**Hand-over after the visit: solar string connector, latch half**

The customer wires modules to inverters on roofs and in fields. They need a single-pole, push-fit cable connector: the half with the nose and the latches, holding the socket for a 4 mm pin. They take 1,000,000 a year.

**The other half is fixed**
- Mouth 9.7 mm across and 5 deep, then a bore of 8.1, 23 deep from the shoulder. Its two flats, in line with the latch slots, suit a nose 6.9 over flats.
- The pin is 4.0 across. Its full diameter reaches at least 10 mm into the nose.
- Two slots outside a 12 mm sleeve take latches 6 wide, up to 11 long and 16.8 over their barbs. They catch 7.1 ahead of the shoulder.

**Cable**
- 4 and 6 mm² fine-stranded copper, jackets 5 to 7.4 mm.
- The installer has a hand crimper and a spanner set to 3 N m. Tightening must not twist the cable.

**Ratings**
- 1,000 V DC and 30 A continuous, outdoors, in air from -40 to +85 °C. IEC 62852, class II, 8 kV impulse.
- At most 0.5 milliohm for a mated pair.
- Unmated, live metal sits at least 8 mm behind the nose's face. Mated or not, there is 14 mm along surfaces from live metal to the outside.
- IP68 when mated. Hard plastics V-0.

**Handling**
- The mated pair holds a 50 N pull. Each latch frees with 25 N or less.
- With the gland closed, it is no more than 75 mm long and 25 across, and 20 g at most without cable. It hangs on its cable.

**The maker** is a moulder and strip presser with hardly any lathe capacity. Assembly labour stretches to pushing and screwing parts together, with no glue and no turning a contact to find its angle.

---

## What the brief fixes

The other half settles the front: a nose 8.0 across and 22.5 long, the last 4.5 of it a 9.2 collar, and two latches. Inside 75 mm, that leaves 52.5 for body, crimp and gland.

The load cases are:
- **Pull:** 50 N, so 25 N on each latch.
- **Gland:** 3 N m on a 16 mm thread gives roughly 3,000 / (0.2 × 16) = 940 N of thrust.
- **Heat:** 30² × 0.0005 = 0.45 W in the mated pair.
- **Cable range:** the gland must close from 7.4 to 5.0 mm without a change of parts.

## Four choices

| Question | Options | Decision |
|---|---|---|
| Contact | Turned from 5 mm bar, or rolled strip | Strip. A 31.5 mm bar blank weighs 5.5 g, the strip contact about 1.4 g, and the lathes aren't there |
| Holding the contact | Spring lances on the contact, or a separate spring ring | Ring. A 0.4 copper lance, 4.8 long and bent 0.4, would see 1.5 × 130,000 × 0.4 × 0.4 / 4.8² = 1,350 MPa |
| Closing on the cable | Rubber bush squeezed endwise, or fingers closed by a cone | Fingers. An 11 mm bush, 14.8 long, must shorten by 4.8 mm to close its bore from 7.5 to 5. The cone needs 2.5 |
| Gland nut | Brass or plastic | Plastic. The nut has about 5 cm³ of material, over 40 g in brass |

The gland thread is M16 × 1.5. M20, with the same wall, would put the nut at 26 mm, over the limit.

## Pin to strand in one piece of metal

The contact is 0.4 mm CuCr1Zr strip rolled to eight flats, 4.95 over them. Each flat runs forward as a spring leaf, so there is no separate contact spring and no extra joint.

The leaves close to 3.7, and the 4.0 pin lifts each by 0.15. Over the 5.8 mm from root to throat, the force is 3 × 130,000 × 0.0064 × 0.15 / 5.8³ = 1.9 N. Root stress is about 350 MPa, which calls for spring-hard strip.

The smallest section outside the crimp is the neck, 3.4 mm² over 2 mm. Leaves, tube and neck add 0.022 × (6.5/3.8 + 17/5.7 + 2/3.4) / 1,000 = 0.12 milliohm.

The open crimp has about 10.4 mm of inside length. Six square millimetres of solid copper measures 8.7 round, so the wings close and curl into the strands.

## A click at any angle

The contact's front stops on a step 8.3 mm behind the nose's face. Four rigid barbs on it pass eight inward tangs of the retaining ring, which drop in behind them. Play is 0.4 mm.

The ring is 0.2 mm stainless 301. At the worst angle a barb's corner lifts a tang by 0.46 over 4.8 mm, which gives 1.5 × 190,000 × 0.2 × 0.46 / 4.8² = 1,140 MPa, so this strip too must be spring-hard. Eight petals at the rear flare outward. They bite into the housing and guide the contact in.

With the contact lying back on the tangs, its throat is 9.4 mm behind the nose's face, within the pin's 10. Moulding tolerance could take a stop at 8.0 under the limit, hence the extra 0.3. One core shapes the stop and the ring's ledge, and is held to ±0.3 from the nose's face.

## Latches that bend, a nut that doesn't

The arms are moulded with the housing, so the housing is unfilled PA6 V0. Each is 6 wide and tapers from 1.46 at the root to 0.98 behind the barb.

- **Release:** the barb sinks 0.55. Taking a mean thickness of 1.3, 7.4 mm of lever and 3,000 MPa, the force is 3 × 3,000 × 1.1 × 0.55 / 7.4³ = 13 N. Root strain is roughly 1.5 × 1.46 × 0.55 / 7.4² = 2.2%. Glass-filled PA6, about three times as stiff, would need some 40 N.
- **Room:** the tip moves in about twice as far as the barb's rear edge, roughly 1.1 mm. It has 1.3 before it meets the 12 mm sleeve.
- **Pull:** 25 N at the barb's edge acts 1.04 off the centre of the neck. Bending and tension add to about 31 MPa. The barb's back is undercut by 0.7, so a pull doesn't push it out of its window.

The nut does not flex, so it gets 30% glass.

## Two seals from one nut

The nut's cone, 30 degrees from the axis, bears on the clamp ring's twelve fingers. Thrust first presses the ring against the housing's end, which squeezes the seal's 4.8 mm plug into a 4.0 mm mouth. The fingers then press the seal's sleeve on the jacket.

After 2.5 mm of travel, 1.7 turns, the nut meets the body. The fingers have come in 2.5 × tan 30° = 1.44 at the cone. On a 5.0 jacket, that leaves π/4 × (8.2² − 5²) = 33 mm² for rubber that began at 52. On thicker jackets, torque stops the nut sooner.

Four keys hold the clamp ring to the housing, so the turning nut doesn't twist the cable.

At the nose, a 7.1 × 1.6 O-ring sits in a 7.3 groove. The 9.7 mouth leaves it 1.2, a squeeze of about 24% once stretched.

## How a million are made

| Piece | Material | Process | What it asks of the shape |
|---|---|---|---|
| Housing | PA6 V0 | Injection moulding, laser marking | Parted through the arms; bores open both ways from the contact's stop, where the slides meet; side pockets thin the body |
| Gland nut | PA6-GF30 V0 | Injection moulding, unscrewing core | Bore behind the thread smaller than its crests; drafted flutes |
| Clamp ring | PA6 V0 | Injection moulding | Fingers and gaps drafted along the axis |
| Cable seal | Silicone | Compression moulding | Parting at the plug's shoulder, off the sealing beads |
| Contact | CuCr1Zr, silver plated | Progressive die | One thickness; leaves and barbs on the flats |
| Retaining ring | Stainless 301 | Progressive die | Open seam; tangs and petals on the flats |
| O-ring | Silicone | Bought | Standard ring groove |
| Cap and clip | V-0 plastic | Injection moulding | Both still to be drawn |

## Order of assembly

1. Press the retaining ring into the housing from the rear, up to its ledge.
2. Stretch the O-ring over the nose into its groove.
3. Seat the seal, fit the clamp ring with its keys in the notches, and start the nut.
4. On site, crimp the contact and push it through the loose gland until it clicks. It passes the 7.5 seal bore.
5. Tighten the nut.
6. Keep the cap on the nose until the pair is mated, then fit the clip.

## Check against the brief

| Target | Verdict |
|---|---|
| 75 long, 25 across | Met: 63.7 with the nut home and at most 66.2 on a thick jacket, where it stops sooner; 22 across |
| 20 g | Met as drawn: about 15 g. The cap and clip must share the other 5 |
| Fit to the other half and pin | Met on nominal sizes; the barbs' rounded edges leave about 0.2 of play at the catch. The nose has 0.1 of room in its bore and the latches none to their limits, so the housing's tolerances and swelling in the damp must be worked out before the mould is cut |
| Jackets 5 to 7.4 | Met for passage: seal bore 7.5, nut hole 7.8. Grip to be tested at both ends |
| 3 N m, no twist | Keys provided; to be tested. The customer must say whether the spanner fits the nut's twelve flutes |
| 30 A up to +85 °C | **Missed at the top.** With an estimated rise of 30 K, full current is good to about 70 °C of air; above that it must be derated. To cure this, the plastics must be V-0 grades rated for 85 °C plus the rise measured at 30 A, which is 115 °C if the 30 K holds, and the latches worked out again for theirs |
| 0.5 milliohm a pair | To be tested; this half's leaves, tube and neck take 0.12 |
| 8 mm behind the face | Met: 8.3 with the contact fully forward, so 8.0 at worst with 0.3 of tolerance. With the contact lying back, the same tolerance and 0.2 of play at the catch put the throat at 9.4 + 0.3 + 0.2 = 9.9. The 0.1 left of the pin's 10 has to cover the ring's and the contact's own tolerances, still to be added up; if it can't, the contact's play of 0.4 must shrink |
| 14 mm along surfaces | Mated: met, over 22 from the pin along the nose and over 14 from the crimp through the housing's notches and along the thread. **Unmated: missed**, 8 at worst at the nose. The pin's reach of 10 rules out 14 inside the nose, so a push-on V-0 cap must cover it to the shoulder: 8 + 22.5 = 30.5 |
| 8 kV, IEC 62852, IP68 | To be tested |
| V-0 | Required of the grades still to be picked, for cap and clip too |
| Outdoors, down to -40 °C | Open: the plastics must be grades stabilised against sunlight, and the latches pressed and pulled at -40 °C |
| 50 N pull | Not shown yet: the latches' 31 MPa leaves out the notch behind the barb, rounded by only 0.1. Work it out against the picked grade's strength, hot and damp; if it fails, that radius or the neck must grow. Hot, damp PA6 and the gland's grip on the cable to be tested |
| 25 N release | About 13 N estimated, with the clip off; to be tested |

Weak spots I accept:
- The nose's wall is only 0.76 mm at its flats. The other half's sleeve covers it when mated.
- The mould's parting line crosses the O-ring groove, so the halves must match closely there.
- Unmated, the connector is open at the nose whenever its cap is off, and not watertight.

One I don't accept: nothing quenches an arc. The pair must never be parted under load; the latches only prevent accidents. A clip over both latches that only a tool removes must stop parting by hand, and the string needs a DC switch to open first. For whoever holds that tool, the housing must be laser-marked DO NOT DISCONNECT UNDER LOAD, above and below, so its grade must take a laser. The body is 11 wide and 12 long there, room for three lines of narrow letters 1.5 high, the longest about 11. Moulded letters would catch in the mould, which opens sideways.

The model that follows still lacks the cap, the clip and the marking. To do next:
1. Draw all three, work out the cap's grip on the O-ring, and check the clip against the other half. Release waits for them.
2. Measure the rise at 30 A, pick the plastics by it and work out the latches again. Release waits for this too.
3. Ask the customer whether 8 mm along the surface may stand while the cap is off. Without a yes, the connector can't be released.

design.py (build123d, millimetres) builds the pieces and their assembly, and ends with product, the parts list, where each made piece names the folder of its shop programs. Its other words: bodies: what moves as one, the first standing still; joins: how the copies of a body hold; joints: a tree, each at 0 in the pose drawn; holds_by: the pair that keeps a setting, or hand, or load; flexible: thin and springy; stops: copies that meet at the end of a range; order: each copy with the way it comes from, and how far; show: about six seconds of the product at work; stands: false if it is held, hung or bolted down; comes_out: pulls right out; bends: pressed aside as the other moves; limbs: a latch, tab or flap that bends as part of its piece; yearly: how many are made in a year; spec: the ratings, loads, sizes and flows of such a product; tools: tool points with their payload.

FILE: design.py
"""Single-pole solar cable connector, nose-and-latch half: 4 mm socket, 1000 V DC, 30 A.

Every piece lies along X, nose toward -X. The housing's origin is its mating shoulder.
"""
from math import radians, tan

from build123d import *

DRAFT, EDGE_R, LEAD_IN = 0.5, 0.2, 0.25
SLOPE = tan(radians(DRAFT))

# Housing. It mates as PV female: barrel 8.0 x 22.5, step 9.2 x 4.5 with an O-ring, two latch arms outside a sleeve of 12
NOSE_D, NOSE_L, NOSE_AF = 8.0, 22.5, 6.9
COLLAR_D, COLLAR_L, COLLAR_BLEND = 9.2, 4.5, 0.35
GROOVE_D, GROOVE_W, GROOVE_X, GROOVE_R = 7.3, 2.1, -2.5, 0.4
ORING_BORE, ORING_CORD = 7.1, 1.6  # squeezed 24% in the mating mouth of 9.7
BODY_D, BODY_L, BODY_AF = 18.8, 12.0, 11.0
WAIST_D, WAIST_FRONT_D, WAIST_FROM, WAIST_TO, FLARE_TO = 14.4, 12.0, 2.4, 5.8, 10.5
POCKET_FROM, POCKET_TO, POCKET_IN, POCKET_KNEE, POCKET_OUT = 1.8, 8.0, 4.9, 6.2, 7.1
POCKET_WEB = 1.6  # floor between opposite pockets
ARM_L, ARM_W, ARM_TIP, ARM_ROOT_R = 11.0, 6.0, 0.4, 0.6
ARM_IN_ROOT, ARM_IN_MID, ARM_OUT_ROOT, ARM_OUT_NECK = 6.1, 6.6, 7.6, 7.85
ARM_IN_TIP = 7.3
BARB_X, BARB_TOP, BARB_LAND, BARB_HOOK, BARB_R = -7.1, 8.4, 1.1, 0.7, 0.1
ENTRY_D, ENTRY_L, ENTRY_CHAMFER = 4.5, 1.5, 0.1
THROAT_D, BORE_D, RECESS = 4.2, 5.2, 8.3  # the socket stops on the step between them, at the 8.0 for 1000 V plus 0.3 of tolerance
SEAT_D, SEAT_X, SEAT_L = 7.35, 0.8, 9.5  # seat of the retaining ring; its ledge moves with the socket's stop
CHAMBER_D, CHAMBER_CONE, MOUTH_D, MOUTH_L = 9.8, 1.5, 11.6, 4.0  # crimp chamber and seal mouth
THREAD_D, PITCH, THREAD_L = 16.0, 1.5, 10.0  # M16 x 1.5, running out through its chamfer
CROWN_D, CROWN_L = 14.0, 2.0  # plain end behind the thread; it passes the nut's crests of 14.4
KEYS, KEY_W, KEY_TIP, KEY_T, KEY_PLAY = 4, 2.4, 1.4, 0.8, 0.15  # keep the clamp ring from turning
BORE_X, CROWN_X = RECESS - NOSE_L, BODY_L + THREAD_L
HOUSING_END = CROWN_X + CROWN_L
MOUTH_X = HOUSING_END - MOUTH_L

# Gland nut
NUT_D, NUT_L, NUT_GAP, NUT_FACE_D = 22.0, 29.2, 0.8, 19.6
NUT_LIP, NUT_FRONT_CONE, NUT_REAR_CONE = 0.6, 2.4, 1.8  # where they end, from the nut's faces
FLUTES, FLUTE_ROOT_D = 12, 20.6
NUT_THREAD_L, NUT_BORE_D, NUT_INSIDE_R = 16.5, 14.3, 0.5
CABLE_HOLE_D, NUT_LAND = 7.8, 1.2
HOLLOW_IN, HOLLOW_OUT, HOLLOW_FLOOR, HOLLOW_L = 11.6, 16.4, (14.0, 16.0), 2.4  # evens the wall behind the cone
CONE = tan(radians(30))  # the closing cone: the fingers move in by this for each mm of the nut
NUT_X, NUT_MOUTH_D = BODY_L + NUT_GAP, THREAD_D + PITCH / 2

# Clamp ring: its fingers bear on the seal only, and their tips come in by 1.7 before the nut is home
CLAMP_D, CLAMP_L, CLAMP_BASE = 14.0, 14.8, 2.0
FINGERS, FINGER_D, FINGER_GAP, FINGER_SLANT, FINGER_ROOT = 12, 13.6, 0.8, 12, 2.4
FINGER_PRELOAD = 1.7  # with no cable in, the nut has run this far onto the fingers, which are drawn unbent

# Cable seal, for EN 50618 jackets of 5 to 7.4: the nut's stop sets its squeeze on the thinnest, the nut's torque on the others
SEAL_BORE, SEAL_D, SEAL_LEAD_IN = 7.5, 10.8, 0.4
PLUG_BORE, PLUG_SQUEEZE, BEAD_H, BEAD_W, BEADS_AT = 8.0, 0.8, 0.4, 1.0, (1.0, 2.3)  # the plug that fills the housing's mouth
PLUG_L, SEAL_X = MOUTH_L + PLUG_SQUEEZE, MOUTH_X - PLUG_SQUEEZE / 2
SEAL_L, SEAL_END_D = HOUSING_END + CLAMP_L + SEAL_LEAD_IN - SEAL_X, SEAL_D + 2 * SLOPE * CLAMP_L

# Socket and retaining ring are strip, rolled to eight flats; R is inside, at the flats, which count from the bottom one
SIDES, SLIT = 8, 0.02

# Retaining ring, with x forward: its petals are a funnel, and bite into the seat; its tangs drop behind the socket's barbs
RING_R, RING_T, RING_FLAT, RING_L = 3.3, 0.2, 2.05, 8.6
PETAL_L, PETAL_RISE, TANG_X, TANG_L, TANG_W = 1.6, 0.35, 2.4, 4.8, 1.6
RING_X = SEAT_X + RING_L

# Socket contact: each flat runs on forward as a spring leaf
SOCKET_R, SOCKET_T, SOCKET_FLAT = 2.075, 0.4, 1.2
LEAF_L, LEAF_BORE = 6.5, 3.7  # each leaf presses on the mating pin of 4.0 with 2 N
FLARE_L, FLARE_RISE, LEAF_CHAMFER = 0.7, 0.06, 0.15  # flared tips with broken edges lead the pin in
CATCH_L, CATCH_W, CATCH_RISE, CATCH_BENDS, END_PLAY = 1.4, 0.75, 0.4, (-2, 2), 0.4  # two pairs of rigid barbs
TUBE_L, NECK_L = 23.5, 2.0
WING_L, WING_H = 6.0, 1.8  # open crimp for 4 and 6 mm2, or 2.5 folded double
SERRATION_W, SERRATION_L, SERRATION_DEPTH = 0.4, 1.4, 0.1
SOCKET_L = TUBE_L + NECK_L + WING_L
SERRATIONS_AT, SERRATION_Z = [SOCKET_L - WING_L * k / 4 for k in (1, 2, 3)], (WING_H - SOCKET_FLAT / 2) / 2
SOCKET_X = BORE_X + END_PLAY  # it lies back, with its barbs on the tangs

# Tongues, as (x, outward rise) from root to tip
CATCH_TIP, LEAF_RISE = RING_X - TANG_X - TANG_L - SOCKET_X, LEAF_BORE / 2 - SOCKET_R
LEAF = [(LEAF_L, 0), (FLARE_L, LEAF_RISE), (0, LEAF_RISE + FLARE_RISE)]
CATCH = [(CATCH_TIP - CATCH_L, 0), (CATCH_TIP, CATCH_RISE)]
PETAL = [(PETAL_L, 0), (0, PETAL_RISE)]
TANG = [(TANG_X, 0), (TANG_X + TANG_L, SOCKET_R + SOCKET_T - RING_R)]

AXIS_Z = NUT_D / 2
FROM_X, UPWARD = (Align.MIN, Align.CENTER, Align.CENTER), (Align.MIN, Align.CENTER, Align.MIN)


def half_section(*points):
    """Outline through (x, diameter) points, above the X axis."""
    return Polygon(*[(x, d / 2) for x, d in points], align=None)


def round_corners(radius, *points):
    """Fillets the sketch in hand at these (x, diameter) points."""
    fillet([vertices().sort_by_distance((x, d / 2))[0] for x, d in points], radius)


def round_axis(count, places=None):
    """All or some of so many even places about the X axis."""
    return Locations(*[Rot(k * 360 / count, 0, 0) for k in places or range(count)])


def key(play, inside, thick):
    """A tapered tooth above the axis, pointing forward from x = 0."""
    with BuildPart() as tooth:
        with BuildSketch(Plane.XY.offset(inside)):
            tip = KEY_PLAY - CROWN_L - play
            half_section((0, -KEY_W - 2 * play), (0, KEY_W + 2 * play), (tip, KEY_TIP + 2 * play), (tip, -KEY_TIP - 2 * play))
        extrude(amount=thick)
    return tooth.part


def make_housing():
    tip_taper, lean = 2 * SLOPE * (NOSE_L - COLLAR_L), SLOPE * BODY_D
    entry_x, chamber_x, notch = ENTRY_L - NOSE_L, SEAT_X + SEAT_L, key(KEY_PLAY, 0, CROWN_D)
    with BuildPart() as housing:
        # Body: flattened on both sides, where the waist and its two cones stand out
        with BuildSketch(Plane.YZ):
            Circle(BODY_D / 2)
            Rectangle(BODY_AF, BODY_D, mode=Mode.INTERSECT)
        extrude(amount=FLARE_TO)
        with BuildSketch():
            half_section((0, 0), (BODY_L, 0), (BODY_L, BODY_D), (FLARE_TO, BODY_D), (WAIST_TO, WAIST_D), (WAIST_FROM, WAIST_D), (0, WAIST_FRONT_D))
        revolve(axis=Axis.X)
        # Both shoulders are drafted from the parting
        with BuildSketch():
            Polygon((0, 0), (lean, -BODY_D), (BODY_L - lean, -BODY_D), (BODY_L, 0), (BODY_L - lean, BODY_D), (lean, BODY_D), align=None)
        extrude(amount=BODY_D, both=True, mode=Mode.INTERSECT)
        # Two pockets in each side
        for side in (Plane.XZ, Plane.XZ.rotated((180, 0, 0))):
            with BuildSketch(side.offset(POCKET_WEB / 2)):
                Polygon((POCKET_FROM, POCKET_IN), (WAIST_TO, POCKET_IN), (POCKET_TO, POCKET_KNEE), (POCKET_TO, POCKET_OUT), (POCKET_FROM, POCKET_OUT), align=None)
                fillet(vertices(), EDGE_R)
                mirror(about=Plane.XZ)
            extrude(amount=BODY_D / 2, taper=-DRAFT, mode=Mode.SUBTRACT)
        # Nose, collar with the O-ring's groove, thread and crown
        with BuildSketch():
            nose = [(-COLLAR_L, COLLAR_D), (-COLLAR_L, NOSE_D), (-NOSE_L, NOSE_D - tip_taper)]
            half_section((-NOSE_L, 0), (HOUSING_END, 0), (HOUSING_END, CROWN_D), (CROWN_X, CROWN_D), (CROWN_X - (THREAD_D - CROWN_D) / 2, THREAD_D),
                         (FLARE_TO, THREAD_D), (FLARE_TO, COLLAR_D), *nose)
            round_corners(EDGE_R, nose[0], nose[2])
            round_corners(COLLAR_BLEND, nose[1])
            with Locations((GROOVE_X, GROOVE_D / 2)):
                RectangleRounded(GROOVE_W, COLLAR_D, GROOVE_R, align=(Align.CENTER, Align.MIN), mode=Mode.SUBTRACT)
        revolve(axis=Axis.X)
        # The nose's two keying flats
        with BuildSketch(Plane.XZ):
            half_section((-NOSE_L, NOSE_AF - tip_taper), (-COLLAR_L, NOSE_AF), (-COLLAR_L, COLLAR_D), (-NOSE_L, COLLAR_D))
            mirror(about=Plane.XZ)
        extrude(amount=NOSE_D, both=True, mode=Mode.SUBTRACT)
        # Latch arms: tapered, with a long ramp, a hooked barb and a radius at the root
        with BuildSketch(Plane.XZ):
            with BuildLine():
                tip, heel, root = (-ARM_L, ARM_IN_TIP), (lean - ARM_ROOT_R, ARM_OUT_ROOT), (lean, ARM_OUT_ROOT + ARM_ROOT_R)
                Polyline(tip, (-ARM_L, ARM_IN_TIP + ARM_TIP), (BARB_X - BARB_LAND, BARB_TOP), (BARB_X, BARB_TOP), (BARB_X - BARB_HOOK, ARM_OUT_NECK), heel)
                RadiusArc(heel, root, -ARM_ROOT_R - EDGE_R)
                Line(root, (lean, ARM_IN_ROOT))
                ThreePointArc((lean, ARM_IN_ROOT), (-ARM_L / 2, ARM_IN_MID), tip)
            make_face()
            fillet(vertices().filter_by_position(Axis.X, -ARM_L, BARB_X), BARB_R)
            mirror(about=Plane.XZ)
        extrude(amount=ARM_W / 2, both=True)
        # Bore, stepping down from the seal mouth to the entry
        with BuildSketch():
            bore_end_d = BORE_D + 2 * SLOPE * (SEAT_X - BORE_X)
            chamber = [(MOUTH_X, MOUTH_D), (MOUTH_X, CHAMBER_D + 2 * SLOPE * (MOUTH_X - chamber_x)), (chamber_x + CHAMBER_CONE, CHAMBER_D), (chamber_x, SEAT_D)]
            half_section((-NOSE_L, 0), (HOUSING_END, 0), (HOUSING_END, MOUTH_D + 2 * LEAD_IN), (HOUSING_END - 2 * LEAD_IN, MOUTH_D + 2 * SLOPE * MOUTH_L), *chamber,
                         (SEAT_X, SEAT_D), (SEAT_X, bore_end_d + 2 * LEAD_IN), (SEAT_X - LEAD_IN, bore_end_d), (BORE_X, BORE_D), (BORE_X, THROAT_D),
                         (entry_x + ENTRY_CHAMFER, THROAT_D + 2 * SLOPE * (BORE_X - entry_x)), (entry_x, ENTRY_D),
                         (ENTRY_CHAMFER - NOSE_L, ENTRY_D), (-NOSE_L, ENTRY_D + 2 * ENTRY_CHAMFER))
            round_corners(LEAD_IN, *chamber)
        revolve(axis=Axis.X, mode=Mode.SUBTRACT)
        # Notches for the clamp ring's keys
        with round_axis(KEYS), Locations((HOUSING_END, 0, 0)):
            add(notch, mode=Mode.SUBTRACT)
    return housing.part


def make_nut():
    hole_x = NUT_L - NUT_LAND
    bore_end_d = NUT_BORE_D - 2 * SLOPE * (hole_x - NUT_THREAD_L)
    with BuildPart() as nut:
        # Twelve shallow flutes, narrowing rearward by the draft
        for x in (0, NUT_L):
            ridge, root = (d / 2 - SLOPE * (x - NUT_FRONT_CONE) for d in (NUT_D, FLUTE_ROOT_D))
            with BuildSketch(Plane.YZ.offset(x)):
                with BuildLine():
                    for k in range(FLUTES):
                        ThreePointArc(*[Vector(r, 0).rotate(Axis.Z, 360 / FLUTES * (k + f)) for r, f in ((ridge, 0), (root, 0.5), (ridge, 1))])
                make_face()
        loft(ruled=True)
        # Inside: thread, bore, closing cone and cable hole. Outside: a cone at each end, and a lip at the front
        with BuildSketch():
            floor = [(NUT_L - HOLLOW_L, d) for d in HOLLOW_FLOOR]
            corners = [(NUT_THREAD_L, THREAD_D), (hole_x - (bore_end_d - CABLE_HOLE_D) / 2 / CONE, bore_end_d)]
            half_section((0, NUT_MOUTH_D), (PITCH / 2, THREAD_D), corners[0], (NUT_THREAD_L, NUT_BORE_D), corners[1],
                         (hole_x, CABLE_HOLE_D), (NUT_L - NUT_LAND / 2, CABLE_HOLE_D), (NUT_L, CABLE_HOLE_D + NUT_LAND),
                         (NUT_L, HOLLOW_IN), *floor, (NUT_L, HOLLOW_OUT), (NUT_L, NUT_FACE_D),
                         (NUT_L - 2 * NUT_REAR_CONE, 2 * NUT_D - NUT_FACE_D), (2 * NUT_FRONT_CONE - NUT_LIP, 2 * NUT_D - NUT_FACE_D),
                         (NUT_LIP, NUT_FACE_D), (0, NUT_FACE_D))
            round_corners(NUT_INSIDE_R, *corners, *floor)
        revolve(axis=Axis.X, mode=Mode.INTERSECT)
    return nut.part


def make_seal():
    with BuildPart() as seal:
        with BuildSketch():
            half_section((0, PLUG_BORE), (PLUG_L, SEAL_BORE), (SEAL_L - SEAL_LEAD_IN, SEAL_BORE), (SEAL_L, SEAL_BORE + 2 * SEAL_LEAD_IN),
                         (SEAL_L, SEAL_END_D - 2 * SEAL_LEAD_IN), (SEAL_L - SEAL_LEAD_IN, SEAL_END_D), (PLUG_L, SEAL_D), (PLUG_L, MOUTH_D), (0, MOUTH_D))
            with Locations(*[(x, MOUTH_D / 2 + BEAD_H - BEAD_W / 2) for x in BEADS_AT]):
                Circle(BEAD_W / 2)
        revolve(axis=Axis.X)
    return seal.part


def make_clamp_ring():
    apex = NUT_X + NUT_L - NUT_LAND + CABLE_HOLE_D / 2 / CONE + FINGER_PRELOAD - HOUSING_END  # of the fingers' chamfer
    tip_d = FINGER_D - 2 * SLOPE * (CLAMP_L - CLAMP_BASE)
    tooth = key(0, CLAMP_D / 2 - KEY_PLAY - KEY_T, KEY_T)
    with BuildPart() as ring:
        # Base and sleeve, whose chamfer bears on the nut's cone
        with BuildSketch():
            half_section((0, SEAL_D), (CLAMP_L, SEAL_END_D), (CLAMP_L, 2 * CONE * (apex - CLAMP_L)), (apex - tip_d / 2 / CONE, tip_d),
                         (CLAMP_BASE, FINGER_D), (CLAMP_BASE, CLAMP_D), (0, CLAMP_D))
        revolve(axis=Axis.X)
        # Slanted gaps part the sleeve into fingers
        with BuildSketch(Plane.YZ.offset(FINGER_ROOT)):
            with PolarLocations((FINGER_D + SEAL_D) / 4, FINGERS):
                Rectangle(FINGER_D - SEAL_D, FINGER_GAP, rotation=FINGER_SLANT)
        extrude(amount=CLAMP_L, taper=-DRAFT, mode=Mode.SUBTRACT)
        with round_axis(KEYS):
            add(tooth)
    return ring.part


def bend_radius(inside, flat):
    return inside - flat / 2 / tan(radians(180 / SIDES))


def bend_gap(inside, flat, start, end):
    """The room of the bend between the bottom flat and the next."""
    with BuildPart() as wedge:
        with BuildSketch(Plane.YZ.offset(start)):
            with Locations((flat / 2, bend_radius(inside, flat) - inside)):
                Polygon((0, 0), (0, -inside), Vector(0, -inside).rotate(Axis.Z, 360 / SIDES), align=None)
        extrude(amount=end - start)
    return wedge.part


def tongue(path, inside, thick, width):
    """A narrow length of strip under the axis, through (x, outward rise) points."""
    with BuildPart() as strip:
        with BuildSketch(Plane.XZ):
            Polygon(*[(x, -inside - rise) for x, rise in path], *[(x, -inside - thick - rise) for x, rise in path[::-1]], align=None)
        extrude(amount=width / 2, both=True)
    return strip.part


def sleeve(inside, thick, flat, length, leaf_path):
    """Rolled strip whose flats run on as leaves; the bend after the top flat is left out as the seam."""
    root = leaf_path[0][0]
    seam, leaf = bend_gap(inside, flat, root, length), tongue(leaf_path, inside, thick, flat)
    with BuildPart() as tube:
        for radius, mode in ((inside + thick, Mode.ADD), (inside, Mode.SUBTRACT)):
            with BuildSketch(Plane.YZ.offset(root)):
                RegularPolygon(radius, SIDES, major_radius=False, rotation=180 / SIDES)
                fillet(vertices(), bend_radius(radius, flat))
            extrude(amount=length - root, mode=mode)
        with round_axis(SIDES, [SIDES / 2]):
            add(seam, mode=Mode.SUBTRACT)
        with round_axis(SIDES):
            add(leaf)
    return tube.part


def lance(path, flats, inside, thick, width, aside=0):
    """Shears a tongue from each of these flats of the piece in hand, and raises it along path."""
    slot = tongue([(path[0][0], 0), (path[-1][0] + SLIT, 0)], inside, thick, width + 2 * SLIT)
    raised = tongue(path, inside, thick, width)
    with round_axis(SIDES, flats), Locations((0, aside, 0)):
        add(slot, mode=Mode.SUBTRACT)
        add(raised)


def make_socket():
    relief = bend_gap(SOCKET_R, SOCKET_FLAT, CATCH_TIP - CATCH_L, CATCH_TIP + SLIT)
    with BuildPart() as socket:
        add(sleeve(SOCKET_R, SOCKET_T, SOCKET_FLAT, SOCKET_L, LEAF))
        chamfer(edges().sort_by(lambda edge: edge.center().length)[:SIDES], LEAF_CHAMFER)
        # Behind the tube its five lower flats run on as the neck, and carry the serrated crimp wings
        with Locations((TUBE_L, 0, SOCKET_FLAT / 2)):
            Box(SOCKET_L, BODY_D, BORE_D, align=UPWARD, mode=Mode.SUBTRACT)
        with Locations(*[(TUBE_L + NECK_L, side * (SOCKET_R + SOCKET_T / 2), 0) for side in (-1, 1)]):
            Box(WING_L, SOCKET_T, WING_H, align=UPWARD)
        with Locations(*[(x, 0, SERRATION_Z) for x in SERRATIONS_AT]):
            Box(SERRATION_W, 2 * (SOCKET_R + SERRATION_DEPTH), SERRATION_L, mode=Mode.SUBTRACT)
        # A barb on each side of a relieved bend
        with round_axis(SIDES, CATCH_BENDS):
            add(relief, mode=Mode.SUBTRACT)
        for after, side in enumerate((1, -1)):
            lance(CATCH, [k + after for k in CATCH_BENDS], SOCKET_R, SOCKET_T, CATCH_W, side * (SOCKET_FLAT - CATCH_W) / 2)
    return socket.part


def make_retaining_ring():
    with BuildPart() as ring:
        add(sleeve(RING_R, RING_T, RING_FLAT, RING_L, PETAL))
        lance(TANG, range(SIDES), RING_R, RING_T, TANG_W)
    return ring.part


def make_oring():
    with BuildPart() as ring:
        Torus((ORING_BORE + ORING_CORD) / 2, ORING_CORD / 2)
    return ring.part


if __name__ == "__main__":
    assembly = Compound(children=[
        Location((0, 0, AXIS_Z)) * make_housing(),  # Housing-1
        Location((GROOVE_X, 0, AXIS_Z), (0, 90, 0)) * make_oring(),  # O-ring-1
        Location((RING_X, 0, AXIS_Z), (0, 0, 180)) * make_retaining_ring(),  # Retaining ring-1
        Location((SOCKET_X, 0, AXIS_Z)) * make_socket(),  # Socket contact-1
        Location((SEAL_X, 0, AXIS_Z)) * make_seal(),  # Cable seal-1
        Location((HOUSING_END, 0, AXIS_Z)) * make_clamp_ring(),  # Clamp ring-1
        Location((NUT_X, 0, AXIS_Z)) * make_nut(),  # Gland nut-1
    ])

HOUSING_THREAD = {"male": True, "d": THREAD_D, "pitch": PITCH, "from": [BODY_L, 0, 0], "to": [CROWN_X, 0, 0]}
NUT_THREAD = {"male": False, "d": THREAD_D, "pitch": PITCH, "from": [0, 0, 0], "to": [NUT_THREAD_L - NUT_INSIDE_R, 0, 0]}
TIGHT, OFF = 360 * NUT_GAP / PITCH, -360 * (HOUSING_END - NUT_X) / PITCH
LATCHES, LATCH_ROOT, LATCH_SWING, LATCH_PULL = {"upper latch": 1, "lower latch": -1}, -0.6, 7, 50
FRONT, REAR = [-1, 0, 0], [1, 0, 0]

product = {
    "name": "Solar cable connector, nose-and-latch half",
    "yearly": 1000000,
    "pieces": {
        "Housing": {"folder": "housing", "material": "PA6 V0", "finish": "#2c2e31 plastic", "threads": [HOUSING_THREAD]},
        "O-ring": {"bought": f"ORING {ORING_BORE}x{ORING_CORD}", "material": "silicone", "finish": "#c8321e rubber"},
        "Retaining ring": {"folder": "retaining_ring", "material": "stainless spring steel 301", "finish": "stainless steel", "flexible": True},
        "Socket contact": {"folder": "socket_contact", "material": "copper CuCr1Zr", "finish": "silver"},  # spring-hard, aged strip R540
        "Cable seal": {"folder": "cable_seal", "material": "silicone", "finish": "#d8d8d4 rubber"},
        "Clamp ring": {"folder": "clamp_ring", "material": "PA6 V0", "finish": "black plastic", "flexible": True},
        "Gland nut": {"folder": "gland_nut", "material": "PA6-GF30 V0", "finish": "#32332e plastic", "threads": [NUT_THREAD]},
    },
    "bodies": {"housing": ["Housing-1"], "nut": ["Gland nut-1"]},
    "joins": [["Retaining ring-1", "Housing-1", "press"], ["Socket contact-1", "Retaining ring-1", "snap"]],
    "joints": [{"name": "nut", "type": "screw", "on": "housing", "moves": "nut", "at": [NUT_X, 0, AXIS_Z], "axis": FRONT, "pitch": PITCH,
                "range": [OFF, TIGHT], "comes_out": True, "holds_by": ["Clamp ring-1", "Gland nut-1"]}],
    "stops": [{"joint": "nut", "at": TIGHT, "between": ["Gland nut-1", "Housing-1"]}],  # empty or on the thinnest cable; on others the seal stops it sooner
    "bends": [["Clamp ring-1", "Gland nut-1"]],
    "limbs": [{"name": name, "of": "Housing-1", "at": [LATCH_ROOT, 0, AXIS_Z + side * (ARM_IN_ROOT + ARM_OUT_ROOT) / 2], "axis": [0, -side, 0], "range": [0, LATCH_SWING],
               "box": [[-NOSE_L, -ARM_W, min(side * BODY_AF, side * BODY_D) / 2], [LATCH_ROOT, ARM_W, max(side * BODY_AF, side * BODY_D) / 2]]}
              for name, side in LATCHES.items()],
    "order": [
        {"put": ["Housing-1"]},
        {"put": ["Retaining ring-1"], "from": REAR, "travel": 30},
        {"put": ["O-ring-1"], "from": FRONT, "travel": 25},
        {"put": ["Socket contact-1"], "from": REAR, "travel": 50},  # the installer crimps it on the cable and pushes it in last, through the loose gland
        {"put": ["Cable seal-1"], "from": REAR, "travel": 10},
        {"put": ["Clamp ring-1"], "from": REAR, "travel": 15},
        {"put": ["Gland nut-1"], "from": REAR, "travel": 30},
    ],
    "show": [
        {"move": {"nut": OFF / 2}, "seconds": 1.5},
        {"move": {"nut": TIGHT}, "seconds": 2},
        {"move": dict.fromkeys(LATCHES, LATCH_SWING), "seconds": 1},
        {"move": dict.fromkeys(LATCHES, 0), "seconds": 0.5},
        {"move": {"nut": 0}, "seconds": 1},
    ],
    "stands": False,
    "spec": {
        "mates": [["Housing-1", "PV female"]],
        "swap": {"pull": REAR, "grip": "Housing-1", "release": "upper latch", "live": False, "tools": False},  # both latches are pressed at once
        "volts": 1000, "amps": 30, "hz": 0, "bil_kv": 8, "watts_lost": 0.45,
        "ka": 0.04,  # a string's fault current, which it carries but cannot break
        "ip": "IP68",  # only when mated and closed on a cable; alone it is open at both ends
        "use": "outdoor", "celsius": [-40, 85], "size": [NOSE_L + NUT_X + NUT_L, NUT_D, NUT_D], "grams": 15,
        "loads": [{"joint": "nut", "newton_metres": 3},
                  *[{"on": "Housing-1", "newtons": LATCH_PULL / 2, "way": FRONT, "at": [BARB_X - BARB_HOOK / 2, 0, AXIS_Z + side * (ARM_OUT_NECK + BARB_TOP) / 2]}
                    for side in LATCHES.values()]],
    },
}
